**Background**

Fabrication shops weld frames, brackets and tube work in small jigs. They need a six-axis arc welding robot arm, complete with torch, that stands beside the jig and reaches into it from above and from the sides. A torch cable that hangs off the arm catches on clamps and workpieces, and is a common cause of stoppages. We plan 1,000 arms a year.

**Goals**

- Payload: 4 kg at the tool end, torch and its mount included.
- Reach: 1,411 mm from the vertical axis to the centre of the wrist.
- Speed: at least 180°/s on the first three axes, 360°/s on the next two and 500°/s on the last.
- Travel: at least 300° about the base and 360° about the last axis.
- Repeatability: within ±0.1 mm at the wire's end.
- Welding: 350 A at 50% duty, 1.2 mm wire, argon.
- Collision: a push of 40 N at the wire's end, from any side, must make the torch yield and stop the arm. The torch must then return to its place.
- The torch cable must stay clear of jigs, and be changeable without taking a joint apart.
- Every axis must hold its position when the power fails.

**Constraints**

- Mass: no more than 180 kg with torch and wire feeder.
- The base, with its sockets, must stand within 450 × 600 mm.
- The stand has four M16 bolts on a 300 mm square.
- The existing cabinet supplies 200 V three-phase for 2,550 W of motors in total, 24 V for brakes and 5 V for position feedback. All services enter at the base, except the wire, which comes from a drum behind the robot.
- The arm works amid spatter, fumes and welding current, which must not disturb the position feedback.
- Routine greasing and battery changes must be possible with the robot on its stand.

The designer's answer:

**1. What each axis has to hold**

The worst case is the arm stretched level. I estimate the moving masses, still to be weighed, as lower arm 19 kg, elbow with feeder 29 kg, forearm 11 kg, bare wrist 4.1 kg and load 4 kg.

- J2: (19 × 0.29 + 29 × 0.65 + 11 × 1.05 + 8.1 × 1.25) × 9.81 = 452 N m. The wrist pointing outward adds 17, so 469 N m.
- J3: (11 × 0.47 + 8.1 × 0.67 + 29 × 0.07) × 9.81 + 17 = 141 N m.
- J5: (4.1 × 0.15 + 4 × 0.28) × 9.81 = 17 N m.
- J4: the same 17 N m, and at right angles to it 7.6 N m from the one-sided forearm and 2 N m from the load's offset, together 19.5 N m.
- J6: 4 kg at 50 mm is 2 N m.
- J1's drive lifts no weight but turns 19 × 0.45² + 29 × 0.81² + 11 × 1.21² + 8.1 × 1.41² = 55 kg m², or about 60 with the turret.

**2. The torch cable runs through the arm**

A cable outside the forearm is easy to change, but swings into the jig. I run it through a 50 mm bore in J4, over the open side of the forearm and down through a 40 mm bore in the tool flange. It is plugged at both ends, so it can be changed without opening a joint. The feeder sits behind the elbow, which keeps the cable short.

J4 and J6 together twist it by 155 + 205 = 360° over 0.73 m. The current therefore runs in ten 6 mm² ropes in one ring round the hose, and the hose sits on swivelling nipples.

**3. Lower arm on the right, J2 and J3 motors on the left**

A forked lower arm would hold the elbow from both sides, but needs a second bearing line and takes up the side where the motors stand. Each main reducer has its own angular-contact pair, so one side is enough if J2's pair also bears the tilt from J1's 1,035 N m peak, which its maker must confirm before release.

The lower arm is a hollow box with 7 mm walls. If J2's whole 1,500 N m peak reached its slim upper end, 129 × 49 mm, the bending stress would be 22 MPa. Tripled at a hole, that is 66 MPa, and 24 MPa at rated torque; A356-T6 yields at about 165 MPa and endures about 60.

**4. The harness rolls in the base**

A hollow J1 reducer could pass the harness up the middle, but then the motor must stand aside and needs another gear stage. I put the motor on the axis, inside the turret, and roll the harness in a ring between Ø220 and Ø330 in the base. Motor and encoder cables roll one way, and welding leads, gas and feeder cable the other, which keeps the current away from the encoders.

**5. Main drives**

Cycloidal reducers take the shock of fast stops. Each motor rides with the carrier, so its ratio is one less than the reducer's.

| Axis | Motor | Ratio | Rated, at 0.8 efficiency | Needed |
|---|---|---|---|---|
| J1 | 750 W | 120 | 345 N m | acceleration only |
| J2 | 1,000 W | 140 | 535 N m | 469 N m |
| J3 | 500 W | 125 | 240 N m | 141 N m |

J1's 1,035 N m peak gives 1,035 / 60 = 17 rad/s², before the rotor's share. J2's ten M10 carrier screws on Ø88 each pass 1,500 / 0.044 / 10 = 3.4 kN by friction, so they stand on hardened washers over the aluminium. At a friction of 0.15 that takes 23 kN of preload, which class 10.9 gives.

**6. J4 turns round the cable**

A hollow strain-wave unit here would be sized by its hole, not by 19.5 N m. Two spur stages, 18:104 and 17:217 at module 0.8, leave the bore free. With a 100 W motor they give 0.32 × 73.75 × 0.9 = 21.2 N m. An 80 × 120 × 16 crossed roller bearing carries the forearm.

The last mesh has 0.18 mm of backlash at radius 86.8 mm. The wire's end is up to 547 mm off the axis, so it would move 1.1 mm. A sprung scissor gear takes this up with 6 × 50 N × 72 mm = 21.6 N m, at the cost of some friction. Springs of 40 N would give only 17 N m, and the worst case of 19.5 N m would open the gear. The first mesh still leaves 0.09 mm at the wire.

**7. J5 and J6 leave the middle open too**

- J5's 100 W motor lies in the forearm's root, 344 mm behind the joint, where it loads the arm less. A 36:38 belt drives a hollow strain-wave unit of 80: 0.32 × 84.4 × 0.75 = 20 N m. J6's wires pass through its centre.
- J6's motor on the axis would block the cable, so it stands 78 mm behind. A planetary gearhead of 25 and gears 56:100 give 0.32 × 44.6 × 0.85 = 12 N m. This last mesh also has a scissor gear.

**8. A torch that yields and comes back**

A rubber mount yields but doesn't return exactly. Here three hardened pins rest between six balls under a 200 N spring. The holder tips with a lever of 28 to 38 mm against 255 mm to the wire, which gives 22 to 30 N, or 25 to 34 N with friction. The rising piston opens a normally closed switch. PBT, phenolic laminate and nylon bushes insulate the torch from the arm.

**9. Ends of travel**

J1 stops on an 18 mm steel pin in the base. The drive's peak puts 1,035 / 0.1805 = 5.7 kN on it, 36 mm above its grip, or about 360 MPa: elastic in quenched and tempered 42CrMo4, which yields at about 750 MPa. A full-speed overrun bends the pin, which is then drawn out through a hatch. Urethane bumpers end J2's and J3's travel. That they take J2's 39 × 3.67² / 2 = 260 J at full speed, and its rotor's share, isn't shown and must be worked out before release. J4, J5 and J6 have no hard stops and rely on the controller's limits.

**Making, at 1,000 a year**

- Base: sand-cast grey iron, low down where weight does no harm.
- Turret, lower arm, elbow, bearing housing, forearm, its cover and wrist: sand-cast A356. Cores form the closed hollows, which a die could not release. Most machined faces get 3 mm of stock. At J1, J2, J3 and J5 the links pass 2 mm apart, so each such face is cut in the set-up of its reducer seat.
- Gears: 16MnCr5, hobbed and case-hardened. The J4 and J6 rings and their scissor gears are quenched in a press.
- J4 shaft and tool flange: turned 42CrMo4, with hardened and ground seal tracks.
- Motor caps, J6 cover and insulating case: injection moulded.
- Sheet covers and brackets: laser-cut, bent or rolled where needed.
- Torch: copper neck, tip body and nozzle, with a brass holder.
- Bought: motors with brakes and absolute encoders, reducers, bearings, seals, belt and feeder.

**Assembly**

1. Press the locating pins into the bare pieces, so that no press force passes through a reducer.
2. Fit the stop pin and J1 reducer to the base. Clip the harnesses in, set the turret on and lower its motor into the well.
3. Fit the J2 drive, then the lower arm.
4. Fit the elbow with the J3 drive, then J4's output, countershaft and motor.
5. Bolt on the forearm, then J5's reducer, motor and belt.
6. Fit the wrist body, then its floor with flange and gears from below, then the upper bearing, the nut and J6's motor.
7. Add sensor, torch and feeder. Connect the harnesses and torch cable, close the covers, grease the joints, and zero them with setting pins. J6 is zeroed with the sensor and its insulating case off.

**Check against the brief**

- Payload 4 kg: to be tested. Rated torques cover the estimates, but J4's by only about 9%, before drag from its seals and scissor gear. If weighing and a drag measurement leave no room, J4 needs a higher ratio before release.
- Reach: met, 160 + 580 + √(640² + 200²) = 1,411 mm.
- Speed: met by gearing, at 210, 420 and 600°/s. The motors pass their rated speed there, so only briefly.
- Travel: met, 340° and 410°.
- Repeatability: to be tested. Free play is ±0.046 mm from J4 and ±0.033 mm from J6's gearhead, which leaves little for the other axes. Their reducers' lost motion must be added before release; if the sum passes 0.1 mm, J4's first mesh needs a scissor gear too, which saves 0.046 mm, and beyond that the reducers must have less lost motion. J4's scissor gear stays closed up to 21.6 N m. The worst case at rest takes 19.5 N m of this and leaves 2.1 N m for acceleration while welding.
- Welding: the torch takes 1.2 mm wire and argon. The current is 4.1 A/mm² in the torch cable at 247 A effective; heating to be tested.
- Collision: a sideways push needs 34 N at most by calculation; to be tested. A push from straight below needs 200 × 27.5 / 128 = 43 N before friction, and one end-on along the wire more. A push between these two, aimed at the pins and balls, has no lever and must lift the whole holder against the spring. In all three the target is missed. The sensor needs a weaker spring, its force worked out from the push at the pins, and the controller must keep the arm's accelerations within what that spring holds. Whether it still bears the torch's weight and the pull of its cable must be checked first. How exactly the torch returns is to be tested too. That the cabinet stops the arm within the 40 mm that the wire's end can yield sideways, or the 6 mm that the whole holder can lift, isn't shown: the stopping distance has to be worked out before release.
- Torch cable: changing it without opening a joint is met. Staying clear of jigs is to be tested, since it lies open between J4 and the wrist and arches above the forearm. At the ends of J5's travel it bends to an estimated 46 mm radius, so it is a wearing part. Its maker must confirm that the hose bears this bend, or J5's travel must shrink.
- Holding without power: every motor has a brake. J2's must hold 469 / 140 = 3.4 N m; to be tested.
- Mass: met by estimate, 154 + 4 + 1.9 = 160 kg of the 180 kg allowed.
- Base: met, 390 × 518 mm with sockets.
- Bolts: met, four 18 mm holes on the 300 mm square.
- Supply: met for the six axes, 2,550 W of motors, and all services but the wire enter through the rear plate. The feeder's motor also needs 48 V, which the listed supplies do not include. This stays open until the buyer agrees to a welding power source that gives the feeder 48 V at 2.2 A or more.
- Feedback undisturbed: the welding leads run in another bundle, and the encoder cables are screened; to be tested.
- Service on the stand: met for the battery, behind a side lid, for J1, greased from the rear plate, and for J2, J3 and J6, which have grease plugs on the outside. Access to J4's rear ports, just ahead of the feeder, is to be tested. For J5 it is missed, as its reducer relies on its first filling. It needs an inlet and an outlet that can be reached on the stand and keep grease off the belt. Where its case can be drilled, clear of teeth, bearing and seals, has to be worked out with its maker.

Two weak spots remain. The wrist motors are only 80 mm long with brake, so they have to be built to order; release waits for a maker to confirm their 0.32 N m. And 10 kg more on the elbow's top pad would take J2 to about 550 N m at full stretch, above its rating, so the pad must carry less or J2 needs a higher ratio.

**Next steps**

The model that follows doesn't yet have the sensor's weaker spring or J5's grease ports.

1. Settle the collision force and draw the result. Release waits for it.
2. Settle J5's grease ports with the reducer's maker and draw them. Release waits for them.
3. Agree the welding power source's 48 V output with the buyer. Without it the feeder's motor must change, so release waits for the answer.
4. Settle the other points that release waits for: J2's bearing pair, the bumpers, J4's torque, the reducers' lost motion, the stopping distance, the torch cable's bend and the wrist motors' torque.

design.py (build123d, millimetres) builds the pieces and their assembly, and ends with product, the parts list, where each made piece names the folder of its shop programs. Its other words: bodies: what moves as one, the first standing still; joins: how the copies of a body hold; joints: a tree, each at 0 in the pose drawn; couples: gears, screws, belts and cables; cables: drawn only; order: each copy with the way it comes from, and how far; show: about six seconds of the product at work; stands: false if it is held, hung or bolted down; mounted: what a wall, door or bench holds; carries: the load of its use; yearly: how many are made in a year; spec: the ratings, loads, sizes and flows of such a product; drives: what moves each axis; tools: tool points with their payload; unit: two parts of one bought reducer or screw; harnesses: wires and cables with their ends, holds and runs, cut to length. Part 1 of 5:

FILE: design.py
"""Six-axis through-arm arc welding robot, 4 kg payload, 1,411 mm reach.

Each link is drawn about its own joint, with X forward, Y to the robot's left and Z up.
"""

import math
from collections import namedtuple
from functools import cache
from itertools import pairwise

from build123d import *


def polar(radius, angle, centre=(0, 0)):
    return (centre[0] + radius * math.cos(math.radians(angle)), centre[1] + radius * math.sin(math.radians(angle)))


def ring(count, circle, start=0, centre=(0, 0)):
    """Places on a bolt circle."""
    return [polar(circle / 2, start + 360 * k / count, centre) for k in range(count)]


def grid(across, along):
    return [(u, v) for u in across for v in along]


# ---------------------------------------------------------------- axes

SHOULDER = (160, 430)  # J2: ahead of J1, above the mounting face
ARM_LENGTH = 580
ELBOW_RISE = 200
FOREARM_LENGTH = 640
FLANGE_DROP = 220
TOOL_ALONG, TOOL_OFF = 310, 135.5
ARM_LEAN, FOREARM_SLOPE, FLANGE_TILT = 41, 14, 2

STOCK = 3  # on cast faces that are machined
LINK_GAP = 2  # between two links; both faces are cut in the set-up of their reducer seats
PLAY = 0.05  # off a spigot, on the diameter
LEAD = 0.5  # lead-in chamfer
CLEAR = {3: 3.4, 4: 4.5, 5: 5.5, 6: 6.6, 8: 9, 10: 11, 16: 18}  # ISO 273 clearance holes
PITCHES = {3: 0.5, 4: 0.7, 5: 0.8, 6: 1, 8: 1.25, 10: 1.5}  # ISO 261 coarse
SINK = {3: 6.5, 4: 8, 5: 10, 6: 12, 8: 15, 10: 18}  # counterbores
DOWEL_SLOT = (0.5, 6)  # the second of two dowels stands in a slot that points at the first: room each way, depth
DIAMOND_PINS = {4: (12, 5), 6: (16, 8)}  # they clock what a pilot centres: length, and that of the relieved head
WASHERS = {8: (8.4, 16, 1.6), 10: (10.5, 20, 2)}  # ISO 7089, 300 HV: bore, outside, thickness

# ---------------------------------------------------------------- main drives; depths are from the motor's face

MOTOR_SQUARE, MOTOR_PILOT, MOTOR_SHAFT, MOTOR_FLANGE = 130, 110, 22, 12  # 130 mm servo frame
MOTOR_SCREWS = ring(4, 145, 45)
MOTOR_LENGTH = {"J1": 132, "J2": 140, "J3": 120}  # without the cap
MOTOR_SHAFT_LENGTH = 34
MOTOR_SOCKETS = {"power": (78, 12), "encoder": (78, -14)}
SOCKET_BLOCK = 34
CAP_D, CAP_HEIGHT, CAP_WALL = 120, 18, 2.5
CAP_SCREWS = ring(4, 109, 45)
CARRIER_DEPTH = 38
CARRIER_PIN_DEPTH = 9  # in the casting
CARRIER_SEAL = 52  # O-ring between the input bore and the carrier's screws
INPUT_SEAL, INPUT_SEAL_DEPTH = (35, 52, 8), 16  # DIN 3760
INPUT_SINK = 10  # the input gear's screw lies sunk in its end, 7 mm or more from the cast floor
GREASE_DEPTH, GREASE_WAY, PLUG_THREAD = 29, 8.5, 12  # the outlet from the input bore, between two carrier screws
Reducer = namedtuple("Reducer", "length carrier pilot flange near far case_m case_screws carrier_m carrier_screws dowel")
LARGE = Reducer(70, 126, 152, 183, 62, 84, 8, tuple(ring(16, 168, 11.25)), 10, tuple(ring(10, 88)), polar(44, 18))  # J1 and J2
SMALL = Reducer(62, 100, 113, 138, 58, 78, 6, tuple(ring(12, 126, 15)), 8, tuple(ring(8, 74)), polar(37, 22.5))  # J3
J1_FACE = 152  # above the mounting face
J2_FACE, J3_FACE = 10, 5  # right of the middle plane
GREASE_ANGLES = {"J1": 90, "J2": 198, "J3": -22.5}  # from the motor's sockets

# ---------------------------------------------------------------- wrist motors

SERVO_SQUARE, SERVO_PILOT, SERVO_SHAFT, SERVO_SHAFT_LENGTH, SERVO_LENGTH, SERVO_FLANGE = 40, 30, 8, 22, 80, 5  # 40 mm servo frame, built short to order
SERVO_CIRCLE = 46
SERVO_SCREWS = ring(4, SERVO_CIRCLE, 45)
SERVO_NOSE, SERVO_SEAL = 2.5, (8, 16, 4)  # the pilot has a seat for a shaft seal, which J4's motor takes because its pinion runs in grease
SERVO_BLOCK = (2, 14)
SERVO_SOCKETS = {"power": (27, 7), "encoder": (27, -7)}

# ---------------------------------------------------------------- base

DRUM_D, DRUM_TOP, BASE_FLOOR, SOLE = 350, 148, 12, 362
LOOP_OUTER, LOOP_INNER = 330, 220  # the ring in which the harnesses roll
ANCHORS, FOOT_HEIGHT = grid((-150, 150), (-150, 150)), 24
BOX_BACK, BOX_STEP, BOX_SIDE, BOX_TOP = -300, -204, 116, 164
PLATE_SCREWS = grid((-100, 0, 100), (16, 152))
LID_PAD, LID_FACE = (-292, -186, 34, 140, 6), BOX_SIDE + 2
LID_SCREWS = grid((-284, -194), (42, 136))
BOARD_CENTRE, BOARD_SIZE, BOARD_THICK = (-239, 89), (72, 76), 1.6
BOARD_HOLES = grid((-31, 31), (-33, 33))
CELL_HEIGHT = -18
CELL_PEGS = [(-23.2, CELL_HEIGHT + 6), (23.2, CELL_HEIGHT - 6)]  # Keystone 2460 holder
# plug: its height on the board and its nets from pin 1 on
BOARD_PLUGS = {"J1": (13, ["+5V", "0V", *(f"SD{axis}{side}" for axis in range(1, 7) for side in "+-"), "FG", "FG"]),
               "J2": (27, [net for axis in (1, 2, 3) for net in ("+5V", "0V", "BAT", "FG", f"SD{axis}+", f"SD{axis}-")]),
               "J3": (-1, [net for axis in (4, 5, 6) for net in ("+5V", "0V", "BAT", "FG", f"SD{axis}+", f"SD{axis}-")] + ["FG", "FG"])}
PANEL = {"power": (-48, 62), "signal": (-30, 122), "feeder": (24, 122), "gas": (70, 122), "weld": (52, 62),
         "grease": (-4, 36), "drain": (18, 36), "earth": (2, 88)}
PANEL_HOLES = {"power": 44, "signal": 25, "feeder": 20, "gas": 14, "weld": 25, "grease": 10, "drain": 10, "earth": CLEAR[5]}
GREASE_PORTS = ring(2, 96)
RIM_TOP = 90
# J1 stop: a pin in the base runs in a milled groove under the turret's skirt and meets a padded block at 171 degrees. It bears the drive's peak elastically.
# An overrun at full speed, reach and load holds 430 J with the rotor, and bends it 34 degrees at 730 N m. It is a slip fit, locked by a set screw from the
# connector box, and is drawn by its thread through a hatch in the skirt, with the arm in place
STOP_RADIUS, STOP_ANGLE, STOP_GROOVE, STOP_D = 180.5, 171, (20, 170), 18  # groove: width, roof
STOP_PAD, GROOVE_CORNER = (12, 16, 6), 3.5  # pad: width, height, thickness
STOP_FOOT, STOP_LOCK, STOP_GRIP, STOP_TOP, STOP_BOSS = 82, 94, 124, 168, -200  # heights, and the back of its boss
HATCH_TOP, HATCH_SCREWS = 202, grid((-180,), (-30, 30))
STOP_AT = (-STOP_RADIUS, 0)
# Each joint has a reamed hole in both its links; a setting pin passes both with the lower arm upright, the forearm level and the flange down.
ZERO_HOLES = {"J1": polar(STOP_RADIUS, 193), "J2": polar(102, 145), "J3": polar(80, 155), "J4": polar(66, -20), "J5": polar(44.5, 80), "J6": (0, 39.5)}
BASE_BOND, BASE_BOND_SEAT = polar(126, 194), BASE_FLOOR + 3  # earth screw
BASE_CLIPS = {"motor": (122, 212), "weld": (122, 148)}  # radius and angle of the screw

# ---------------------------------------------------------------- turret

SKIRT_D, SKIRT_BOTTOM, CEILING, TURRET_FLOOR, DECK, WELL_TOP = 390, 150, 178, 188, 306, 322
WELL_D, HUB_BOTTOM = 198, 104  # hub
EAR_D, EAR_BACK = 222, 62
TURRET_BACK, TURRET_LEFT = -156, 106
CABLE_SIDE = 135  # the faces of turret, lower arm and elbow that carry the harness clips
EYE_AT, EYE_SEAT = (-112, 104), 300
REAR_BUMPER = (-126, -92)
FOLD_FORWARD = 155
FRONT_BUMPER = (75, -116, 195)  # seen from the lower arm at the end of its travel
LUG_WALL = 20  # behind that bumper; its lug is cored from the turret's box
DECK_SCREWS = grid((-144, -88), (-68, 74))
SIDE_PAD_FACE, SIDE_PAD_HOLES = -114, [(-36, 293), (-36, 250)]
MOTOR_PAD = (126, 24)  # side and corner
EAR_PLUG = polar(90, GREASE_ANGLES["J2"])
WELL_PIPE, WELL_FLOOR, PIPE_LENGTH = polar(80, GREASE_ANGLES["J1"]), -2, 140
TURRET_CLIPS = {"motor": (150, 216), "weld": (150, 144)}
TURRET_SIDE_CLIP, TURRET_CLIP_ANGLE = (28, 254), 40
CLIP_BOSS, CLIP_BOSS_D = polar(10, TURRET_CLIP_ANGLE + 90, TURRET_SIDE_CLIP), 56
BONDS = {"turret": (7, 276), "lower arm": (-37, 236), "elbow": (156, 100), "forearm": (436, 12), "wrist": (30, -56)}  # earth screws

# ---------------------------------------------------------------- lower arm

# along the arm, back, front, outer face, inner face, corner radius
ARM_ROWS = [(20, -90, 90, -124, -70, 14), (95, -85, 80, -127, -70, 14), (160, -85, 61, -130, -70, 14), (243, -86, 54, -131, -70, 14),
            (316, -87, 50, -131, -70, 14), (400, -89, 50, -131, -70, 14), (462, -82, 54, -126, -70, 14), (515, -73, 56, -118, -69, 14),
            (572, -64, 62, -112, -68, 14)]
ARM_WALL = 7
HUB_WALL = 9
ARM_PLUGS, ARM_PLUG_SINK = [(18, 197), (-31, 180), (0, 365), (-57, 420)], 16
ARM_INNER = 68  # the face of the two pads round the rear accessory holes
ARM_INNER_PADS = [[(16, 92), (10, 190, 22), (-68, 206, 22), (-68, 66)], [(0, 440, 10), (-14, 478, 10), (-62, 488, 8), (-72, 404, 8), (-34, 397, 10)]]
ARM_BUMPER = (57, -92, 478)
ARM_PAD = (-66, 34, 222, 418)
ARM_CLIPS = [(0, 240), (0, 400)]
COVER_MIDDLE, COVER_ENDS = -18, (256, 384)
COVER_SCREWS = grid((COVER_MIDDLE - 38, COVER_MIDDLE + 38), (270, 370))

# ---------------------------------------------------------------- elbow and J4; stations are ahead of J3

J4_AXIS = (0, ELBOW_RISE)
ELBOW_EAR_D, ELBOW_EAR_BACK, ELBOW_SWEEP = 180, 57, 186
BARREL_D, BARREL_BACK, BARREL_FACE = 208, 108, 182
GEAR_WALL = (148, 161)
GEAR_ROOM = 178
# The teeth are cut thin by their backlash. A mesh so has 0.25 mm of radial room at the J4 ring, 0.21 at J6 and 0.12 at the J4 wheel, where the quench
# takes 0.19, 0.16 and 0.1 at most by growth and run-out. Rings and scissor gears are quenched in a press, and the faces that slide are ground.
Gear = namedtuple("Gear", "module teeth backlash")
J4_RING, J4_COUNTER, J4_WHEEL, J4_PINION = Gear(0.8, 217, 0.15), Gear(0.8, 17, 0.03), Gear(0.8, 104, 0.06), Gear(0.8, 18, 0.03)
J6_RING, J6_PINION = Gear(1, 100, 0.1), Gear(1, 56, 0.05)
# The last gear of J4 and of J6 has a scissor gear beside it, which springs press against the other flanks of the pinion: 21.6 N m on J4, 5.7 N m on J6.
# A pin through both keeps their teeth in line until they are in mesh, and is then drawn out through a grease port
Scissor = namedtuple("Scissor", "gear hub face springs setting holes")
J4_SCISSOR = Scissor(J4_RING, 90, 171, tuple(ring(6, 144)), (0, 78), tuple(ring(6, 112, 30)))  # its holes let grease between the gears
J6_SCISSOR = Scissor(J6_RING, 58, -176, tuple(ring(3, 76, 60)), (43, 0), ())
SCISSOR_THICK, SCISSOR_PLAY, SNAP_RING = 4.5, 0.15, (2, 1, 1.5)  # ring: width, depth of its groove, thickness
SPRING_POCKET, POCKET_SHIFT = (9, 12.3, 3.1), 0.15  # width, length, depth in each gear
GEAR_SPRING_FITTED, GEAR_SPRING_FREE, GEAR_SPRING_D, GEAR_SPRING_WIRE = 12, 15.9, 6, 1  # 50 N in mesh, where the backlash lets them out to 12.15


def centres(a, b):
    return a.module * (a.teeth + b.teeth) / 2


def tip(gear):
    return gear.module * (gear.teeth + 2)


COUNTER_ANGLE = -45
COUNTER_AXIS = polar(centres(J4_RING, J4_COUNTER), COUNTER_ANGLE, J4_AXIS)
J4_MOTOR_OFFSET = centres(J4_WHEEL, J4_PINION)
LOBE_FACE, LOBE_FRONT, LOBE_D, LOBE_NOSE = 65, 162, 110, 72
MOTOR_PLATE = 10
LOBE_SCREWS = [polar(49.5, 80), polar(49.5, 150), polar(49.5, 210), polar(49.5, 280), (76, 0)]  # about the countershaft
LOBE_DOWELS = [polar(49.5, 180), (66, 22)]
LOBE_PLUGS, PLUG_PAD = [(98, 136), (126, 131)], LOBE_FRONT + 3
LOBE_VENT = Plane((100, *polar(LOBE_NOSE / 2, 67, (COUNTER_AXIS[0] + J4_MOTOR_OFFSET, COUNTER_AXIS[1]))), (1, 0, 0), (0, *polar(1, 67)))
RING_PORTS = [J4_SCISSOR.setting, polar(J4_SCISSOR.setting[1], 225)]  # grease outlet and inlet of the ring gear's room, reached over the neck's back wall
GAUGE_PAD, GAUGE_SCREWS = 108, grid((169,), (ELBOW_RISE - 7, ELBOW_RISE + 6))
HOUSING_SCREWS = ring(10, 192, 9)
HOUSING_DOWEL = polar(96, 207)
HOUSING_FACE, BEARING_BACK, BEARING_FACE, RETAINER_FACE, ROOT_RIM = 190, 190, 206, 218, 220
SPIGOT_END, ROOT_FACE = BARREL_FACE - 5.5, ROOT_RIM + 6  # both pilots of J4 bear over 4.5 mm between their chamfers
CROSS_ROLLER = (80, 120, 16)
NIP = 0.1  # left under the retainer and the ring gear, so that they clamp the bearing's rings
RETAINER_D, RETAINER_CIRCLE = 148, 134
RETAINER_SCREWS = ring(6, RETAINER_CIRCLE, 10)
RETAINER_DOWELS = [polar(RETAINER_CIRCLE / 2, angle) for angle in (40, 210)]  # they centre its seal and clock its zero hole, one way round only
J4_BORE, SLEEVE_BORE, SLEEVE_COLLAR, SHAFT_FLANGE = 54, 50, 64, 95
TAIL_SEAL, TAIL_END, GEAR_SHOULDER = (60, 75, 8), 149, 184  # the rear lip seal runs on the shaft's hardened and ground tail
RING_SCREWS = ring(8, 70, 22.5)
ROOT_SCREWS, ROOT_DOWEL = ring(6, 80, 50), polar(40, 260)
SHELF, SHELF_SEAT = 94, (-62, 38, -68, 6, 11)
SHELF_SCREWS = grid((-36, -4), (-44, -18))
TOP_PAD, TOP_PAD_HOLES = 312, grid((165,), (-22, 22))
BARREL_COVER = (88, 152, -3, 68)  # back, front, and angles up from the left
BARREL_COVER_SCREWS = grid((120, 143), (38,))
WING_CLIP, WING_CLIP_ANGLE = (134, 94), 60
WING_HOLLOW = [(-123, 88, 8), (-70, 88, 8), (-70, 122, 8), (-88, 142, 8), (-123, 142, 8)]  # its slanted corner leaves a wall to the cable room
WING_BUMPER, WING_BRIDGE = (103, -99, 124), 12  # meets the lower arm's back when the forearm has gone over the top; the wall under it
ROOM_MOUTH = 94  # the cable room begins ahead of the neck's back wall
ROOM_CLIP = (-62, 222)
BRACKET_THICK, BRACKET_ENDS, BRACKET_SIDES = 4, (-186, 34), (-57, 62)
FEEDER_SCREWS = grid((-160, -80), (-28, 28))
BRACKET_CLIP = (6, 26)
FEEDER_FRONT, FEEDER_NOSE = 30, 66

# ---------------------------------------------------------------- forearm and J5; heights are above the J4 line

BEAM_OUTER, BEAM_INNER, HEAD_INNER, HEAD_D = 116, 82, 80, 100
# station, bottom, top, and the radii of the lower outer, lower inner and upper inner corners
FOREARM_ROWS = [(244, -70, 70, 28, 66, 66), (268, -86, 82, 40, 70, 70), (300, -100, 86, 52, 72, 70), (345, -90, 83, 44, 70, 66),
                (388, -56, 76, 14, 56, 56), (420, -43, 68, 6, 46, 46), (487, -41, 56, 6, 40, 40), (571, -43, 49, 6, 40, 40),
                (644, -46, 46, 6, 40, 40)]
SCOOP_CURVE = [(262, 78), (272, 38), (298, -6), (335, -43), (400, -69), (470, -BEAM_INNER)]
ROOT_D, SCOOP_D, SCOOP_FLOOR = 144, 104, ROOT_FACE + 12
ROOT_BORE, ROOT_SEAT = J4_BORE + 2, 93  # the seat is back-faced through the bore, for the heads of the root's screws
FOREARM_WALL = 6
# the side cover's rim: station, height, radius
COVER_RIM = [(252, -38, 12), (487, -36, 400), (FOREARM_LENGTH + 47, -49, 46), (FOREARM_LENGTH + 47, 45, 45), (487, 52, 400), (330, 80, 120), (252, 78, 26)]
COVER_DEPTH, COVER_WALL = 26, 4
SIDE_SCREWS = [(260, -28), (263, 66), (400, -31), (400, 61), (540, -33), (540, 44), polar(40, 50, (FOREARM_LENGTH, 0)), polar(40, -50, (FOREARM_LENGTH, 0))]
J5_AXIS, J5_MOTOR_AXIS, J5_MOTOR_FACE = (FOREARM_LENGTH, 0), (296, 42), 109
J5_PLATE_SCREWS = [(-29, -10), (44, 21), (44, -21)]  # about the motor
J5_PLATE = 4
BELT_PITCH, BELT_TEETH, BELT_SIDES = 3, (36, 38), (118, 124)  # HTD 3M
WAVE_FLANGE, WAVE_BODY, WAVE_OUTPUT, WAVE_SEAT, WAVE_FACE = 80, 60, 56, 93, 74  # size 17 strain-wave unit
WAVE_RATIO = 80
WAVE_SCREWS, OUTPUT_SCREWS, OUTPUT_DOWEL = ring(8, 71, 22.5), ring(6, 44, 25), polar(22, 115)
OUTPUT_PIN_DEPTH = 7  # in the wrist body
FOREARM_CLIPS = [(330, -22), (560, -11)]
CLIP_POSTS = 100

# ---------------------------------------------------------------- wrist and J6; heights are from J5

PLATE_INNER, PLATE_OUTER, PLATE_D = 45, HEAD_INNER - LINK_GAP, 90
WRIST_D, WRIST_TOP, WRIST_FACE, WRIST_BOTTOM = 124, -157, -184, -198
J6_MOTOR_AXIS = (-centres(J6_RING, J6_PINION), 0)
BLOCK_BACK, BLOCK_SIDE, BLOCK_TOP = -116, 39, -130
WRIST_WALL = (-47, -41)
HOUSE_TOP = -35
GEARHEAD_FACE, GEAR_ROOF = -162, -168
GEARHEAD_SCREWS = ring(4, 36, 45)
THIN_BEARING, SHIM, J6_BORE = (50, 65, 7), 0.5, 61  # 71810; the bore is its shoulder
UPPER_BEARING, LOWER_BEARING = -165, -193  # back to back; the shim is picked so that the tight nut preloads them with 150 N
FLOOR_SCREWS = [polar(57.5, a) for a in (30, 100, -100, -30)] + grid((-106,), (-29, 29))
FLOOR_DOWELS = [(57.5, 0), (-62, 34)]
WRIST_PLUGS = [(26, -174), (-38, -174)]
HOUSE_SCREWS = grid((-18, 18), (-137,))
WRIST_CLIP = (-6, -43)
GROMMET, GROMMET_AT = (8, 12, 16), (-29, -50)  # bore, groove, rim; the J6 wires' way into the motor's cover
CABLE_MOUTH = (33, 68)  # diameter, floor
PLUG_FACES = (-60, -54)
PLATE_LIP = 39
FLANGE_D, FLANGE_BORE, FLANGE_BACK, FLANGE_SEAL = 88, 40, -210, (55, 68, 5)
FLANGE_SCREWS, FLANGE_DOWELS = ring(4, 74, 45), ring(2, 74)

# ---------------------------------------------------------------- torch; heights are from the flange

INSULATION, SENSOR_FLANGE = 3, 6
CASE_FILLET = INSULATION / 2  # in the insulating case's corners; the flange's chamfers clear it
# The sensor's four screws, at 2 kN each on spring washers, bear on a steel ring. It spreads them to 4.3 MPa on a ring of laminate and 2.3 MPa on the
# insulating case; the bushes only line the holes
LAMINATE, PRESSURE_RING, BUSH_HOLE = 2, (65, 83, 3), 7.1  # thickness; bore, outside, thickness
HOLDER_TOP, HOLDER_END, NECK_TOP = -48, -99, -74
# Three hardened pins of the holder lie each between two balls of the housing: six contacts, so it comes back to one place
SEAT_HEIGHT, SEAT_RADIUS, SEAT_ANGLES, SEAT_PIN, BALL_D = -55, 21, (90, 210, 330), (6, 8, 24), 8  # pin: diameter, from and to radius
BALL_OFFSET = (BALL_D + SEAT_PIN[0]) / 2 * math.sin(math.radians(45))
SEAT_BALLS = [polar(BALL_OFFSET, angle + side, polar(SEAT_RADIUS, angle)) for angle in SEAT_ANGLES for side in (-90, 90)]
# Whichever way the holder yields, its crown lifts a guided piston. The switch opens within 0.4 degrees; the piston stops on the cap after 9 to 12 degrees,
# 40 to 53 mm at the wire, or after 6 mm along the axis. The piston is PTFE-coated and runs greased, lifted 17 mm off the axis on 28.5 mm of guide:
# a friction of 0.1 adds 14% to the lift, and it would lock only at 0.84
SENSOR_BORE, SENSOR_STROKE, CROWN_D, PISTON_PLAY = 54, 6, 35, 0.1  # the coat takes 0.04 of the play
SPRING_FITTED, SPRING_FREE, SPRING_D, SPRING_WIRE = 32, 60, 40, 3.2  # 200 N: the holder yields at 25 to 34 N on the tip, by direction
SWITCH_AT, CLAMP_AT = (-22.8, 0), (15, -92)
COLLET_D, COLLET_TOP, SLIT = 20, -82, 1.5
NECK_KEY, NECK_KEY_AT = 3, (0, -84.5)  # a pin in the neck fits the root of the collet's slit
POWER_PIN_D, POWER_PIN_LENGTH, PIN_BARREL, PIN_FLAT = 12, 21, (20, 23), 5.3  # both ends of the torch cable
PIN_NOSE, PIN_STEP = 11, -12  # the nose is narrower, so that its O-ring clears the socket's cross holes
NECK_D, NECK_BORE, NECK_SLEEVE_D, NECK_RADIUS, NECK_ANGLE, NECK_END = 15, 9, 18, 100, 45, 42
STICK_OUT = 15
TORCH_RUN = (TOOL_OFF - NECK_RADIUS * (1 - math.cos(math.radians(NECK_ANGLE)))) / math.sin(math.radians(NECK_ANGLE))
BEND_START = -TOOL_ALONG + NECK_RADIUS * math.sin(math.radians(NECK_ANGLE)) + TORCH_RUN * math.cos(math.radians(NECK_ANGLE))
TIP_END = TORCH_RUN - STICK_OUT - NECK_END  # from the neck's end

SHEET = 2

# ---------------------------------------------------------------- features

TOP, FRONT, RIGHT = Plane.XY, Plane.YZ, Plane.XZ  # heights count up, forward and to the right
MIDDLE = [(0, 0)]


def about(plane, spot):
    return Plane(plane.from_local_coords((*spot, 0)), plane.x_dir, plane.z_dir)


def rounded(corners):
    """The edges of a polygon whose corners (u, v, radius) are rounded."""
    ends = []
    for before, corner, after in zip(corners[-1:] + corners[:-1], corners, corners[1:] + corners[:1]):
        at = Vector(*corner[:2])
        if len(corner) < 3 or not corner[2]:
            ends.append([at])
            continue
        a, b = (Vector(*before[:2]) - at).normalized(), (Vector(*after[:2]) - at).normalized()
        half = math.acos(a.dot(b)) / 2
        run = corner[2] / math.tan(half)
        ends.append([at + a * run, at + (a + b).normalized() * corner[2] * (1 / math.sin(half) - 1), at + b * run])
    edges = []
    for here, following in zip(ends, ends[1:] + ends[:1]):
        if len(here) == 3:
            edges.append(Edge.make_three_point_arc(*here))
        edges.append(Edge.make_line(here[-1], following[0]))
    return edges


def outline(corners):
    return Face(Wire(rounded(list(corners))))


def rect(u0, u1, v0, v1, radius=0):
    radii = radius if isinstance(radius, (tuple, list)) else [radius] * 4
    return outline((*spot, r) for spot, r in zip([(u0, v0), (u1, v0), (u1, v1), (u0, v1)], radii))


def square(side, radius=0):
    return rect(-side / 2, side / 2, -side / 2, side / 2, radius)


def disc(d, spot=(0, 0)):
    return Face(Wire.make_circle(d / 2, about(TOP, spot)))


def hexagon(across_flats):
    return outline(ring(6, across_flats / math.cos(math.radians(30))))


def pear(a, d_a, b, d_b):
    """Two circles and their tangents."""
    way = math.degrees(math.atan2(b[1] - a[1], b[0] - a[0]))
    spread = math.degrees(math.acos((d_a - d_b) / 2 / math.dist(a, b)))
    first = [polar(d_a / 2, way + t, a) for t in (spread, 180, -spread)]
    second = [polar(d_b / 2, way + t, b) for t in (-spread, 0, spread)]
    return Face(Wire([Edge.make_three_point_arc(*first), Edge.make_line(first[2], second[0]),
                      Edge.make_three_point_arc(*second), Edge.make_line(second[2], first[0])]))


def inset(sketch, by):
    return Face(sketch.outer_wire().offset_2d(-by))


def prism(plane, sketch, start, end, edge=0):
    """A sketch drawn out from one height to another; edge rounds both rims, or (start, end) each."""
    solid = Solid.extrude(plane.offset(start) * sketch, plane.z_dir * (end - start))
    for height, radius in zip((start, end), edge if isinstance(edge, tuple) else (edge, edge)):
        if radius:
            solid = solid.fillet(radius, [e for e in solid.edges() if abs(plane.to_local_coords(e @ 0.5).Z - height) < 0.001])
    return solid


def pad(plane, sketch, start, end, edge=0):
    add(prism(plane, sketch, start, end, edge))


def pocket(plane, sketch, start, end, edge=0):
    add(prism(plane, sketch, start, end, edge), mode=Mode.SUBTRACT)


def boss(plane, d, start, end, spots=MIDDLE, edge=0):
    add([prism(plane, disc(d, spot), start, end, edge) for spot in spots])


def bore(plane, d, mouth, floor, spots=MIDDLE):
    add([prism(plane, disc(d, spot), mouth, floor) for spot in spots], mode=Mode.SUBTRACT)


def turn(plane, profile, mode=Mode.ADD):
    """Revolves a profile of (diameter, height, corner radius) about the plane's normal."""
    upright = Plane(plane.origin, plane.x_dir, -plane.y_dir)
    revolve(upright * outline((d / 2, *rest) for d, *rest in profile), Axis(plane.origin, plane.z_dir), mode=mode)


def seat(plane, d, mouth, floor):
    """A bore with a lead-in chamfer."""
    turn(plane, [(0, mouth), (d + 2 * LEAD, mouth), (d, mouth + math.copysign(LEAD, floor - mouth)), (d, floor), (0, floor)], Mode.SUBTRACT)


def dowel_slot(d, spots):
    first, second = spots
    along = math.degrees(math.atan2(second[1] - first[1], second[0] - first[0]))
    return pear(polar(-DOWEL_SLOT[0], along, second), d, polar(DOWEL_SLOT[0], along, second), d)


def sleeve(inner, outer, start, end):
    return [(inner, start), (outer, start), (outer, end), (inner, end)]


def flow(plane, rows, sections=14):
    """A smooth body through rows (height, u0, u1, v0, v1, one corner radius or four), which it never overshoots."""
    rates = [[(q - p) / (b[0] - a[0]) for p, q in zip(a, b)] for a, b in zip(rows, rows[1:])]
    slopes = [rates[0], *([2 * p * q / (p + q) if p * q > 0 else 0 for p, q in zip(a, b)] for a, b in zip(rates, rates[1:])), rates[-1]]
    count, wires = sections if len(rows) > 2 else 2, []
    for i in range(count):
        height = rows[0][0] + (rows[-1][0] - rows[0][0]) * i / (count - 1)
        k = max(j for j in range(len(rates)) if rows[j][0] <= height)
        step = rows[k + 1][0] - rows[k][0]
        t = (height - rows[k][0]) / step
        row = [(1 + 2 * t) * (1 - t) ** 2 * a + t * (1 - t) ** 2 * step * p + t * t * (3 - 2 * t) * b + t * t * (t - 1) * step * q
               for a, b, p, q in zip(rows[k], rows[k + 1], slopes[k], slopes[k + 1])]
        wires.append(plane.offset(height) * rect(*row[1:5], row[5:] if len(row) > 6 else row[5]).outer_wire())
    return Solid.make_loft(wires, ruled=count == 2)


def inside(rows, wall):
    return [(h, u0 + wall, u1 - wall, v0 + wall, v1 - wall, *(max(r - wall, 4) for r in radii)) for h, u0, u1, v0, v1, *radii in rows]


def blend(builder, radius):
    """Rounds the seam that the last feature made."""
    fillet(builder.edges(Select.NEW), radius)


def teeth(gear):
    """Involute teeth of 20 degrees, the first on +X."""
    pitch = gear.module * gear.teeth / 2
    base, top, root = pitch * math.cos(math.radians(20)), pitch + gear.module, pitch - 1.25 * gear.module

    def involute(radius):
        angle = math.acos(min(base / radius, 1))
        return math.tan(angle) - angle

    def flank(radius, middle, side):
        half = (math.pi * gear.module / 2 - gear.backlash) / (2 * pitch) + involute(pitch) - involute(radius)
        return polar(radius, middle + side * math.degrees(half))

    low, step, edges = max(base, root), 360 / gear.teeth, []
    radii = [low, low + 0.4 * (top - low), top]
    for k in range(gear.teeth):
        a = k * step
        if root < base:
            edges += [Edge.make_line(flank(root, a, side), flank(base, a, side)) for side in (-1, 1)]
        edges += [Edge.make_three_point_arc(*(flank(r, a, side) for r in radii)) for side in (-1, 1)]
        edges.append(Edge.make_three_point_arc(flank(top, a, -1), polar(top, a), flank(top, a, 1)))
        edges.append(Edge.make_three_point_arc(flank(root, a, 1), polar(root, a + step / 2), flank(root, a + step, -1)))
    return Face(Wire(edges))


def hob(gear, start, end):
    pocket(TOP, Face(Wire.make_circle(tip(gear)), [teeth(gear).outer_wire()]), start, end)


def spring_pockets(scissor, side):
    """Each spring lies half in either gear, and bears on one at each end."""
    width, length, depth = SPRING_POCKET
    shape = Pos(0, side * POCKET_SHIFT) * rect(-width / 2, width / 2, -length / 2, length / 2, 1.6)
    return [Pos(x, y) * Rot(0, 0, math.degrees(math.atan2(y, x))) * shape for x, y in scissor.springs]


def cut_scissor_face(scissor, side):
    """side: -1 in the main gear, 1 in the scissor gear."""
    for shape in spring_pockets(scissor, side):
        pocket(TOP, shape, scissor.face, scissor.face + side * SPRING_POCKET[2])
    bore(TOP, 3, scissor.face - 10, scissor.face + 10, [scissor.setting])


def ring_groove(scissor):
    start = scissor.face + SCISSOR_THICK + SCISSOR_PLAY
    return scissor.hub - 2 * SNAP_RING[1], start, start + SNAP_RING[2]


def key_shape(width, start, end):
    return pear((0, start + width / 2), width, (0, end - width / 2), width)


def keyseat(width, floor, start, end):
    """DIN 6885 seat on the +X side of a shaft."""
    pocket(FRONT, key_shape(width, start, end), floor, floor + 2 * width)


def drive_plane(spot, face, socket_side=(1, 0, 0)):
    """The motor's face on a crosswise axis; the motor lies to the left of it."""
    return Plane((spot[0], -face, spot[1]), socket_side, (0, 1, 0))


J1_PLANE = Plane((0, 0, J1_FACE), (-1, 0, 0), (0, 0, 1))
J2_PLANE = drive_plane(SHOULDER, J2_FACE, (0, 0, -1))
J3_PLANE = drive_plane((0, 0), J3_FACE, (-1, 0, 0))
J2_HUB, J3_HUB = drive_plane((0, 0), J2_FACE), drive_plane((0, ARM_LENGTH), J3_FACE)


def case_end(size):
    return -CARRIER_DEPTH - size.length + 4


def hub_back(size):
    return case_end(size) - 7 - HUB_WALL


def core_carrier_seat(plane, size):
    bore(plane, 38, 10, -60)
    bore(plane, size.carrier - 2 * STOCK, -CARRIER_DEPTH - STOCK, -60)


def cut_carrier_seat(plane, size, back):
    """The motor's pilot and seal on one side of a wall, the reducer's carrier on the other."""
    seat(plane, MOTOR_PILOT, 0, -5)
    seat(plane, INPUT_SEAL[1], -5, -INPUT_SEAL_DEPTH)
    bore(plane, 44, -INPUT_SEAL_DEPTH, -CARRIER_DEPTH)
    bore(plane, 8, 0, -20, MOTOR_SCREWS)
    bore(plane, WASHERS[size.carrier_m][1] + 1, -5, -20, size.carrier_screws)
    bore(plane, CLEAR[size.carrier_m], -20, -CARRIER_DEPTH, size.carrier_screws)
    bore(plane, size.pilot + 4, -back, -CARRIER_DEPTH - 3)
    seat(plane, size.carrier, -CARRIER_DEPTH - 3, -CARRIER_DEPTH)
    bore(plane, 6, -CARRIER_DEPTH, CARRIER_PIN_DEPTH - CARRIER_DEPTH, [size.dowel])


def grease_outlet(joint, plane, d):
    """Lies on the rim of a hub or ear of this diameter."""
    outward = Vector(*polar(1, GREASE_ANGLES[joint]))
    return Plane(plane.location * Plane(outward * d / 2 - Vector(0, 0, GREASE_DEPTH), (0, 0, 1), outward).location)


GREASE_RIMS = {"J1": LOOP_INNER - 2, "J2": EAR_D, "J3": ELBOW_EAR_D}
GREASE_OUTLETS = {joint: grease_outlet(joint, plane, d) for (joint, d), plane in zip(GREASE_RIMS.items(), (J1_PLANE, J2_PLANE, J3_PLANE))}


def cut_grease_outlet(joint):
    bore(GREASE_OUTLETS[joint], 10, 1, -PLUG_THREAD)
    bore(GREASE_OUTLETS[joint], GREASE_WAY, -PLUG_THREAD, -GREASE_RIMS[joint] / 2)


def core_case_seat(plane, size):
    turn(plane, [(0, -40), (size.flange - 3, -40), (size.flange - 3, STOCK - size.far), (size.pilot - 2 * STOCK, STOCK - size.far),
                 (size.pilot - 2 * STOCK, case_end(size) + STOCK), (size.carrier + 2, case_end(size) + STOCK),
                 (size.carrier + 2, case_end(size) - 7, 2), (0, case_end(size) - 7)], Mode.SUBTRACT)


def cut_case_seat(plane, size):
    bore(plane, size.flange + 3, -40, -size.far)
    seat(plane, size.pilot, -size.far, case_end(size) - 0.1)


# ---------------------------------------------------------------- castings: first as poured, then as machined


STOP_FACES = [Plane(Rot(0, 0, side * (180 - STOP_ANGLE)) * Plane((STOP_RADIUS, -side * (STOP_D / 2 + STOP_PAD[2]), STOP_TOP - STOP_PAD[1] / 2), (1, 0, 0), (0, side, 0)).location)
              for side in (-1, 1)]


def stop_groove(corner=GROOVE_CORNER, stock=0):
    """The groove's plan, from one face of the stop block round to the other."""
    half = STOP_GROOVE[0] / 2 - stock
    with BuildSketch() as plan:
        Circle(STOP_RADIUS + half)
        Circle(STOP_RADIUS - half, mode=Mode.SUBTRACT)
        add(outline(tuple(face.from_local_coords((u, 0, stock)))[:2] for face, side in zip(STOP_FACES, (-1, 1)) for u in (20 * side, -20 * side)), mode=Mode.SUBTRACT)
        fillet(plan.vertices(), corner)
    return plan.face()


def stop_slot(length):
    """Lies along the groove, about the pin."""
    return rect(-STOP_RADIUS - STOP_GROOVE[0] / 2, -STOP_RADIUS + STOP_GROOVE[0] / 2, -length / 2, length / 2, 9)


BENDING_ROOM, HATCH = stop_slot(64), stop_slot(48)


@cache
def cast_base():
    with BuildPart() as base:
        turn(TOP, [(0, -STOCK), (DRUM_D + 3, -STOCK), (DRUM_D - 2, DRUM_TOP + STOCK, 2), (0, DRUM_TOP + STOCK)])
        box = outline([(BOX_BACK - STOCK, -STOCK), (-100, -STOCK), (-100, 144), (BOX_STEP, 144, 4), (BOX_STEP - 2, BOX_TOP, 6), (BOX_BACK - STOCK, BOX_TOP)])
        pad(RIGHT, box, -BOX_SIDE, BOX_SIDE)
        fillet([e for e in base.edges() if abs(abs(e.center().Y) - BOX_SIDE) < 0.01 and e.center().Z > 143], 3)
        pad(RIGHT, rect(*LID_PAD), BOX_SIDE - 2, LID_FACE + STOCK)
        pad(TOP, square(SOLE, 28), -STOCK, FOOT_HEIGHT - 2, (0, 3))
        boss(TOP, 38, 0, FOOT_HEIGHT + STOCK, ANCHORS, (0, 8))
        # the ring for the harness loops, and the reducer's pedestal in it
        turn(TOP, [(0, 160), (LOOP_OUTER + 2, 160), (LOOP_OUTER, BASE_FLOOR, 20), (LOOP_INNER + 2, BASE_FLOOR, 4), (LOOP_INNER, RIM_TOP, 2), (0, RIM_TOP)], Mode.SUBTRACT)
        turn(TOP, [(0, -5), (196, -5), (190, 32, 8), (0, 32)], Mode.SUBTRACT)
        core_case_seat(J1_PLANE, LARGE)
        room = prism(RIGHT, outline([(BOX_BACK + 12, BASE_FLOOR, 5), (-110, BASE_FLOOR, 5), (-110, 136, 5), (BOX_STEP - 9, 136, 5),
                                     (BOX_STEP - 9, BOX_TOP - 8, 5), (BOX_BACK + 12, BOX_TOP - 8, 5)]), 8 - BOX_SIDE, BOX_SIDE - 8, 4)
        stop_boss = prism(FRONT, outline([(-24, STOP_FOOT - 8, 8), (24, STOP_FOOT - 8, 8), (42, 118, 8), (42, 140), (-52, 140), (-52, 118, 8)]), STOP_BOSS, -160)
        add(room - prism(TOP, disc(DRUM_D), 0, 160) - stop_boss, mode=Mode.SUBTRACT)
        boss(TOP, 16, BASE_FLOOR - 1, BASE_BOND_SEAT + STOCK, [BASE_BOND])
        pocket(FRONT, rect(-92, 92, 24, 144, 10), BOX_BACK - 5, BOX_BACK + 20)
        pocket(FRONT, rect(-58, 58, BASE_FLOOR + 1, 72, 10), -185, -150)
        pocket(FRONT, rect(-12, 20, BASE_FLOOR + 1, 30, 5), -125, -85)  # the grease lines' way
        pocket(RIGHT, rect(-278, -200, 48, 130, 4), BOX_SIDE - 14, BOX_SIDE + 8)
    return base.part


def make_base():
    with BuildPart() as base:
        add(cast_base())
        pocket(TOP, square(700), 0, -STOCK)
        pocket(FRONT, square(400), BOX_BACK, BOX_BACK - STOCK)
        pocket(RIGHT, rect(*LID_PAD), LID_FACE, LID_FACE + STOCK)
        bore(TOP, 38, FOOT_HEIGHT + STOCK, FOOT_HEIGHT, ANCHORS)
        bore(TOP, CLEAR[16], FOOT_HEIGHT, 0, ANCHORS)
        cut_case_seat(J1_PLANE, LARGE)
        bore(J1_PLANE, LARGE.case_m, -LARGE.far, -LARGE.far - 19, LARGE.case_screws)
        bore(J1_PLANE, 10, case_end(LARGE), hub_back(LARGE), GREASE_PORTS)
        bore(TOP, DRUM_D + 4, DRUM_TOP + STOCK, DRUM_TOP)
        pocket(TOP, BENDING_ROOM, DRUM_TOP, STOP_GRIP)
        bore(TOP, STOP_D, STOP_GRIP, STOP_FOOT, [STOP_AT])
        bore(FRONT, 8, STOP_BOSS, -STOP_RADIUS, [(0, STOP_LOCK)])
        bore(TOP, 18, BASE_BOND_SEAT + STOCK, BASE_BOND_SEAT, [BASE_BOND])
        bore(TOP, 5, BASE_BOND_SEAT, 0, [BASE_BOND])
        bore(TOP, 8, DRUM_TOP, DRUM_TOP - 18, [ZERO_HOLES["J1"]])
        bore(TOP, 5, BASE_FLOOR, 0, [polar(*clip) for clip in BASE_CLIPS.values()])
        bore(FRONT, 4, BOX_BACK, BOX_BACK + 9.5, PLATE_SCREWS)
        bore(RIGHT, 4, LID_FACE, BOX_SIDE - 12, LID_SCREWS)
    return base.part


FOLDED_ARM = Pos(SHOULDER[0], 0, SHOULDER[1]) * Rot(0, FOLD_FORWARD, 0)
FRONT_STOP = Plane(FOLDED_ARM * Plane(FRONT_BUMPER, (0, 0, 1), (-1, 0, 0)).location)
# height, back, front, right, left, corner radii
CRADLE_ROWS = [(CEILING + 1, 30, 180, -60, 96, 10, 10, 34, 10), (250, 34, 194, -60, 68, 10, 14, 24, 10), (300, 44, 212, -60, 40, 10, 16, 20, 10),
               (345, 60, 234, -60, 14, 10, 16, 16, 10), (400, 62, 258, -60, -13, 10, 14, 12, 10)]
TURRET_BOX = [(TURRET_BACK, 2 - CABLE_SIDE, 50), (118, 2 - CABLE_SIDE, 12), (118, -50, 12), (-20, -50, 12), (-20, TURRET_LEFT, 12), (TURRET_BACK, TURRET_LEFT, 16)]


def hatch_plan(front):
    return (rect(-SKIRT_D, front, -36, 36, 4) & disc(SKIRT_D - 2)).face()


@cache
def cast_turret():
    with BuildPart() as turret:
        turn(TOP, [(0, HUB_BOTTOM), (LOOP_INNER - 2, HUB_BOTTOM, 3), (LOOP_INNER, CEILING, 18), (LOOP_OUTER, CEILING, 8), (LOOP_OUTER + 1, SKIRT_BOTTOM - STOCK, 2),
                   (SKIRT_D, SKIRT_BOTTOM - STOCK, 5), (SKIRT_D - 1, 177, 4), (372, 177, 2), (366, 188, 12), (250, 230, 30), (221, 230, 3),
                   (218, DECK - 2), (0, DECK - 2)])
        add(prism(TOP, disc(217), 280, WELL_TOP, (0, 4)) & prism(TOP, rect(-56, 120, -62, 120), 280, WELL_TOP + 1))
        pad(TOP, outline(TURRET_BOX), CEILING + 2, DECK, (0, 4))
        add(flow(TOP, CRADLE_ROWS, 8))
        boss(RIGHT, EAR_D, J2_FACE - STOCK, EAR_BACK, [SHOULDER], (8, 4))
        boss(RIGHT, EAR_D - 10, EAR_BACK - 1, EAR_BACK + STOCK, [SHOULDER])
        lug = [tuple(FRONT_STOP.from_local_coords((along, 0, 0)))[::2] for along in (-70, 24)]
        pad(RIGHT, outline([(96, 182, 4), (150, 182, 8), (*lug[1], 6), (*lug[0], 8), (96, lug[0][1], 4)]), 54, CABLE_SIDE - 1, 3)
        pad(RIGHT, rect(-54, 12, 222, 310, 4), -100, SIDE_PAD_FACE, (0, 2))  # accessory pad
        pad(FRONT, rect(-52, -26, 248, 276, 3), 185, 205, (0, 2))  # front pad
        pad(FRONT, rect(66, 100, 262, 312, 6), TURRET_BACK + 4, TURRET_BACK - 14, 3)  # transport lug
        boss(TOP, 32, EYE_SEAT - 28, EYE_SEAT + STOCK, [EYE_AT], (10, 8))
        boss(RIGHT, CLIP_BOSS_D, CABLE_SIDE - 4, CABLE_SIDE + STOCK, [CLIP_BOSS])
        # J1 stop
        pad(TOP, hatch_plan(-168), CEILING - 6, CEILING + 4)
        pad(TOP, hatch_plan(-150), CEILING + 4, HATCH_TOP)
        pocket(TOP, stop_groove(stock=STOCK), SKIRT_BOTTOM - STOCK, STOP_GROOVE[1] - STOCK)
        pocket(TOP, inset(HATCH, STOCK + 0.5), SKIRT_BOTTOM - STOCK, HATCH_TOP)
        # rooms
        well = prism(TOP, disc(WELL_D + 18), J1_FACE, 400)
        box = prism(TOP, outline([(TURRET_BACK + 9, -124, 42), (108, -124, 8), (108, -68, 8), (-30, -68, 8), (-30, 88, 8), (TURRET_BACK + 9, 88, 8)]), TURRET_FLOOR, DECK - 10, 4)
        add(box - well, mode=Mode.SUBTRACT)
        high, low = (tuple(FRONT_STOP.from_local_coords((along, 0, -LUG_WALL)))[::2] for along in (-66, 20))
        pocket(RIGHT, outline([(96, low[1]), (*low, 8), (*high, 8), (96, high[1])]), 70, 122, 4)
        add(flow(TOP, [(CEILING - 20, 60, 150, -47, 62, 26), (200, 60, 168, -49, 70, 20), (250, 60, 183, -49, 56, 14), (312, 60, 204, -49, 22, 10)], 8) - well, mode=Mode.SUBTRACT)
        turn(TOP, [(0, J1_FACE + WELL_FLOOR), (WELL_D - 4, J1_FACE + WELL_FLOOR, 4), (WELL_D, WELL_TOP + 24), (0, WELL_TOP + 24)], Mode.SUBTRACT)
        pad(J1_PLANE, square(*MOTOR_PAD), WELL_FLOOR, STOCK)
        bore(J1_PLANE, MOTOR_PILOT - 2 * STOCK, STOCK, WELL_FLOOR)
        pocket(TOP, rect(TURRET_BACK + 10, -60, -56, 62, 12), J1_FACE + 5, DECK - 6)
        pocket(TOP, rect(-136, -62, -61, 66, 10), DECK - 20, DECK + 1)
        pocket(RIGHT, rect(-128, -24, 212, 290, 16), 108, CABLE_SIDE + 5)
        pocket(TOP, square(MOTOR_SQUARE + 10), WELL_TOP + 10, 560)  # the J1 motor's way in
        bore(J2_PLANE, 196, 90, STOCK)
        core_carrier_seat(J1_PLANE, LARGE)
        core_carrier_seat(J2_PLANE, LARGE)
    return turret.part

def make_turret():
    with BuildPart() as turret:
        add(cast_turret())
        pocket(J1_PLANE, square(*MOTOR_PAD), STOCK, 0)
        bore(J2_PLANE, 192, STOCK, 0)
        bore(RIGHT, EAR_D + 2, EAR_BACK + STOCK, EAR_BACK, [SHOULDER])
        turn(TOP, sleeve(LOOP_OUTER - 10, SKIRT_D + 4, SKIRT_BOTTOM - STOCK, SKIRT_BOTTOM), Mode.SUBTRACT)
        pocket(TOP, stop_groove(), SKIRT_BOTTOM, STOP_GROOVE[1])
        pocket(TOP, HATCH, SKIRT_BOTTOM, HATCH_TOP)
        bore(TOP, 4, HATCH_TOP, HATCH_TOP - 12, HATCH_SCREWS)
        cut_carrier_seat(J1_PLANE, LARGE, J1_FACE - HUB_BOTTOM)
        cut_carrier_seat(J2_PLANE, LARGE, EAR_BACK - J2_FACE)
        bore(RIGHT, CLIP_BOSS_D, CABLE_SIDE + STOCK, CABLE_SIDE, [CLIP_BOSS])
        bore(RIGHT, 5, CABLE_SIDE, CABLE_SIDE - 14, [TURRET_SIDE_CLIP, BONDS["turret"]])
        bore(TOP, 34, DECK + 1, EYE_SEAT, [EYE_AT])
        bore(TOP, 10, EYE_SEAT, EYE_SEAT - 22, [EYE_AT])
        bore(TOP, 6, DECK, DECK - 15, [REAR_BUMPER])
        bore(FRONT_STOP, 6, 0, -15)
        bore(TOP, 4, DECK, DECK - 12, DECK_SCREWS)
        bore(TOP, 5, CEILING, CEILING + 14, [polar(*clip) for clip in TURRET_CLIPS.values()])
        bore(RIGHT, 8, SIDE_PAD_FACE, SIDE_PAD_FACE + 14, SIDE_PAD_HOLES)
        cut_grease_outlet("J1")
        bore(J1_PLANE, 10, WELL_FLOOR, WELL_FLOOR - PLUG_THREAD, [WELL_PIPE])
        bore(J1_PLANE, GREASE_WAY, WELL_FLOOR, 1 - GREASE_DEPTH, [WELL_PIPE])
        cut_grease_outlet("J2")
        bore(J2_PLANE, 6, 0, -PLUG_THREAD, [EAR_PLUG])
        bore(J2_PLANE, 5, 0, -GREASE_DEPTH, [EAR_PLUG])
        bore(TOP, 8, STOP_GROOVE[1], TURRET_FLOOR + 10, [ZERO_HOLES["J1"]])
        bore(about(RIGHT, SHOULDER), 8, 0, EAR_BACK, [ZERO_HOLES["J2"]])
    return turret.part


ARM_HUBS = [(J2_HUB, LARGE, EAR_BACK - J2_FACE + LINK_GAP), (J3_HUB, SMALL, ELBOW_EAR_BACK - J3_FACE + LINK_GAP)]
HUB_SWEEP = 42  # faced beyond the reducer's flange, on the diameter
ARM_ZERO_HOLES = [ZERO_HOLES["J2"], (ZERO_HOLES["J3"][0], ZERO_HOLES["J3"][1] + ARM_LENGTH)]
ARM_ZERO_FACES = [EAR_BACK + 3, ELBOW_EAR_BACK + 3]


@cache
def cast_lower_arm():
    with BuildPart() as arm:
        add(flow(TOP, ARM_ROWS, 16))
        pad(RIGHT, rect(*ARM_PAD, 10), 127, CABLE_SIDE + STOCK)
        blend(arm, 2)
        boss(FRONT, 34, 46, ARM_BUMPER[0], [ARM_BUMPER[1:]], (0, 1.5))
        for corners in ARM_INNER_PADS:
            pad(RIGHT, outline(corners), ARM_INNER, ARM_INNER + 5, (1.5, 0))
        room = flow(TOP, inside(ARM_ROWS, ARM_WALL), 16) & prism(TOP, square(400), 40, ARM_LENGTH - 24)
        add(room - [prism(RIGHT, disc(20, spot), 70, 88, (0, 3)) for spot in ARM_PLUGS], mode=Mode.SUBTRACT)
        pocket(RIGHT, rect(COVER_MIDDLE - 22, COVER_MIDDLE + 22, 266, 374, 20), 115, 145)  # core print
        for (plane, size, mouth), spot, face in zip(ARM_HUBS, ARM_ZERO_HOLES, ARM_ZERO_FACES):
            turn(plane, [(0, STOCK - mouth), (size.flange + 21, STOCK - mouth, 2), (size.flange + 16, hub_back(size), 6), (0, hub_back(size))])
            boss(RIGHT, 17, face, face + 22, [spot], (1, 4))
            core_case_seat(plane, size)
    return arm.part


def make_lower_arm():
    with BuildPart() as arm:
        add(cast_lower_arm())
        for plane, size, mouth in ARM_HUBS:
            bore(plane, size.flange + HUB_SWEEP, STOCK - mouth, -mouth)
            cut_case_seat(plane, size)
            bore(plane, CLEAR[size.case_m], hub_back(size), -size.far, size.case_screws)
            bore(plane, SINK[size.case_m], hub_back(size) - 3, hub_back(size) + 5, size.case_screws)
            bore(plane, 10, hub_back(size), case_end(size))
        pocket(RIGHT, rect(-90, 60, 200, 440), CABLE_SIDE, CABLE_SIDE + STOCK)
        bore(RIGHT, 5, CABLE_SIDE, 120, [*ARM_CLIPS, BONDS["lower arm"]])
        bore(RIGHT, 4, CABLE_SIDE, 120, COVER_SCREWS)
        for spot, face in zip(ARM_ZERO_HOLES, ARM_ZERO_FACES):
            bore(RIGHT, 8, face - 1, face + 14, [spot])
        bore(RIGHT, ARM_PLUG_SINK, ARM_INNER, 73, ARM_PLUGS)
        bore(RIGHT, 6, 73, 89, ARM_PLUGS)
        bore(FRONT, 6, ARM_BUMPER[0], 40, [ARM_BUMPER[1:]])
    return arm.part


J4_PLANE, COUNTER_PLANE = about(FRONT, J4_AXIS), about(FRONT, COUNTER_AXIS)
# height, back, front, right, left, corner radius
NECK_ROWS = [(-30, -40, 76, -55, -8, 10), (10, -40, 99, -55, -8, 12), (45, -24, 130, -55, -7, 16), (72, 10, 150, -58, 12, 22),
             (96, 56, 162, -61, 52, 30), (132, 84, 170, -63, 76, 30)]
LOBE = pear((0, 0), LOBE_D, (J4_MOTOR_OFFSET, 0), LOBE_NOSE)


@cache
def cast_elbow_housing():
    with BuildPart() as elbow:
        add(flow(TOP, NECK_ROWS, 10))
        boss(RIGHT, ELBOW_EAR_D, J3_FACE - STOCK, ELBOW_EAR_BACK, edge=(0, 4))
        boss(RIGHT, ELBOW_EAR_D - 10, ELBOW_EAR_BACK - 1, ELBOW_EAR_BACK + STOCK)
        pad(TOP, rect(-48, 70, -54, -9, 6), 50, SHELF + STOCK)
        bore(J3_PLANE, ELBOW_EAR_D + 2, 120, -1)
        pad(J3_PLANE, square(*MOTOR_PAD), -1, STOCK)
        bore(J3_PLANE, MOTOR_PILOT - 2 * STOCK, STOCK, -2)
        rim = turned([(ELBOW_EAR_D - 26, -2), (ELBOW_EAR_D - 1, -2), (ELBOW_EAR_D - 3, 30, 3), (ELBOW_EAR_D - 18, 30, 3)])
        add(J3_PLANE * (rim & prism(RIGHT, outline([(-36, -3), (36, -3), (20, 31), (-18, 31)]), 60, 100)))  # lip under the motor
        turn(J4_PLANE, [(0, BARREL_BACK), (BARREL_D, BARREL_BACK, 3), (BARREL_D, BARREL_FACE + STOCK), (0, BARREL_FACE + STOCK)])
        pad(FRONT, outline([(-40, 66, 6), (-108, 66, 6), (-114, 78, 5), (-CABLE_SIDE, 78, 8), (-CABLE_SIDE, 152, 12), (-40, 152, 6)]), 97, 171, 4)  # wing
        pad(FRONT, outline([(-60, 140, 4), (1 - CABLE_SIDE, 140, 4), (1 - CABLE_SIDE, 176, 14), (-92, 238, 4), (-60, 238, 4)]), 156, 170, 3)
        pad(TOP, rect(154, 176, -35, 35, 4), 280, TOP_PAD, (0, 2))  # accessory pad
        pad(RIGHT, rect(161, 177, ELBOW_RISE - 14, ELBOW_RISE + 13, 3), -100, -GAUGE_PAD, (0, 1))
        boss(COUNTER_PLANE, 40, 150, BARREL_FACE + STOCK)
        # the cable room behind the gears, open to the right, and the hollows under it
        pocket(J4_PLANE, disc(BARREL_D - 18), ROOM_MOUTH, GEAR_WALL[0], (0, 4))
        pocket(RIGHT, rect(90, 146, 155, 262, 10), 50, 110)
        add(flow(TOP, [(50, 94, 120, -46, -18, 8), (74, 78, 140, -48, 0, 12), (98, 76, 146, -51, 24, 14), (140, 98, 146, -52, 30, 14)], 6), mode=Mode.SUBTRACT)
        bridge = prism(about(FRONT, WING_BUMPER[1:]), rect(-40, 40, -17, 30), WING_BUMPER[0], WING_BUMPER[0] + WING_BRIDGE, 2)
        add(prism(FRONT, outline(WING_HOLLOW), 90, 161, (0, 4)) - bridge, mode=Mode.SUBTRACT)
        pocket(COUNTER_PLANE, disc(LOBE_D + 6), 40, LOBE_FACE + 1)
        pad(COUNTER_PLANE, LOBE, LOBE_FACE - STOCK, LOBE_FRONT, (0, 8))
        pad(FRONT, rect(84, 138, 117, 153, 13), LOBE_FRONT - 2, PLUG_PAD, (0, 2))
        pocket(COUNTER_PLANE, pear((0, 0), 89, (J4_MOTOR_OFFSET, 0), 36), LOBE_FACE - 5, 84)
        pocket(COUNTER_PLANE, pear((0, 0), 92, (J4_MOTOR_OFFSET, 0), 54), 82, 150, 4)
        bore(J4_PLANE, GEAR_ROOM - 2 * STOCK, BARREL_FACE + 5, GEAR_WALL[1] + STOCK)
        bore(J4_PLANE, 60, BARREL_FACE, 140)
        core_carrier_seat(J3_PLANE, SMALL)
    return elbow.part


def barrel_plane(station, angle):
    """Lies on the barrel's outside."""
    return Plane((station, *polar(BARREL_D / 2, angle, J4_AXIS)), (1, 0, 0), (0, *polar(1, angle)))
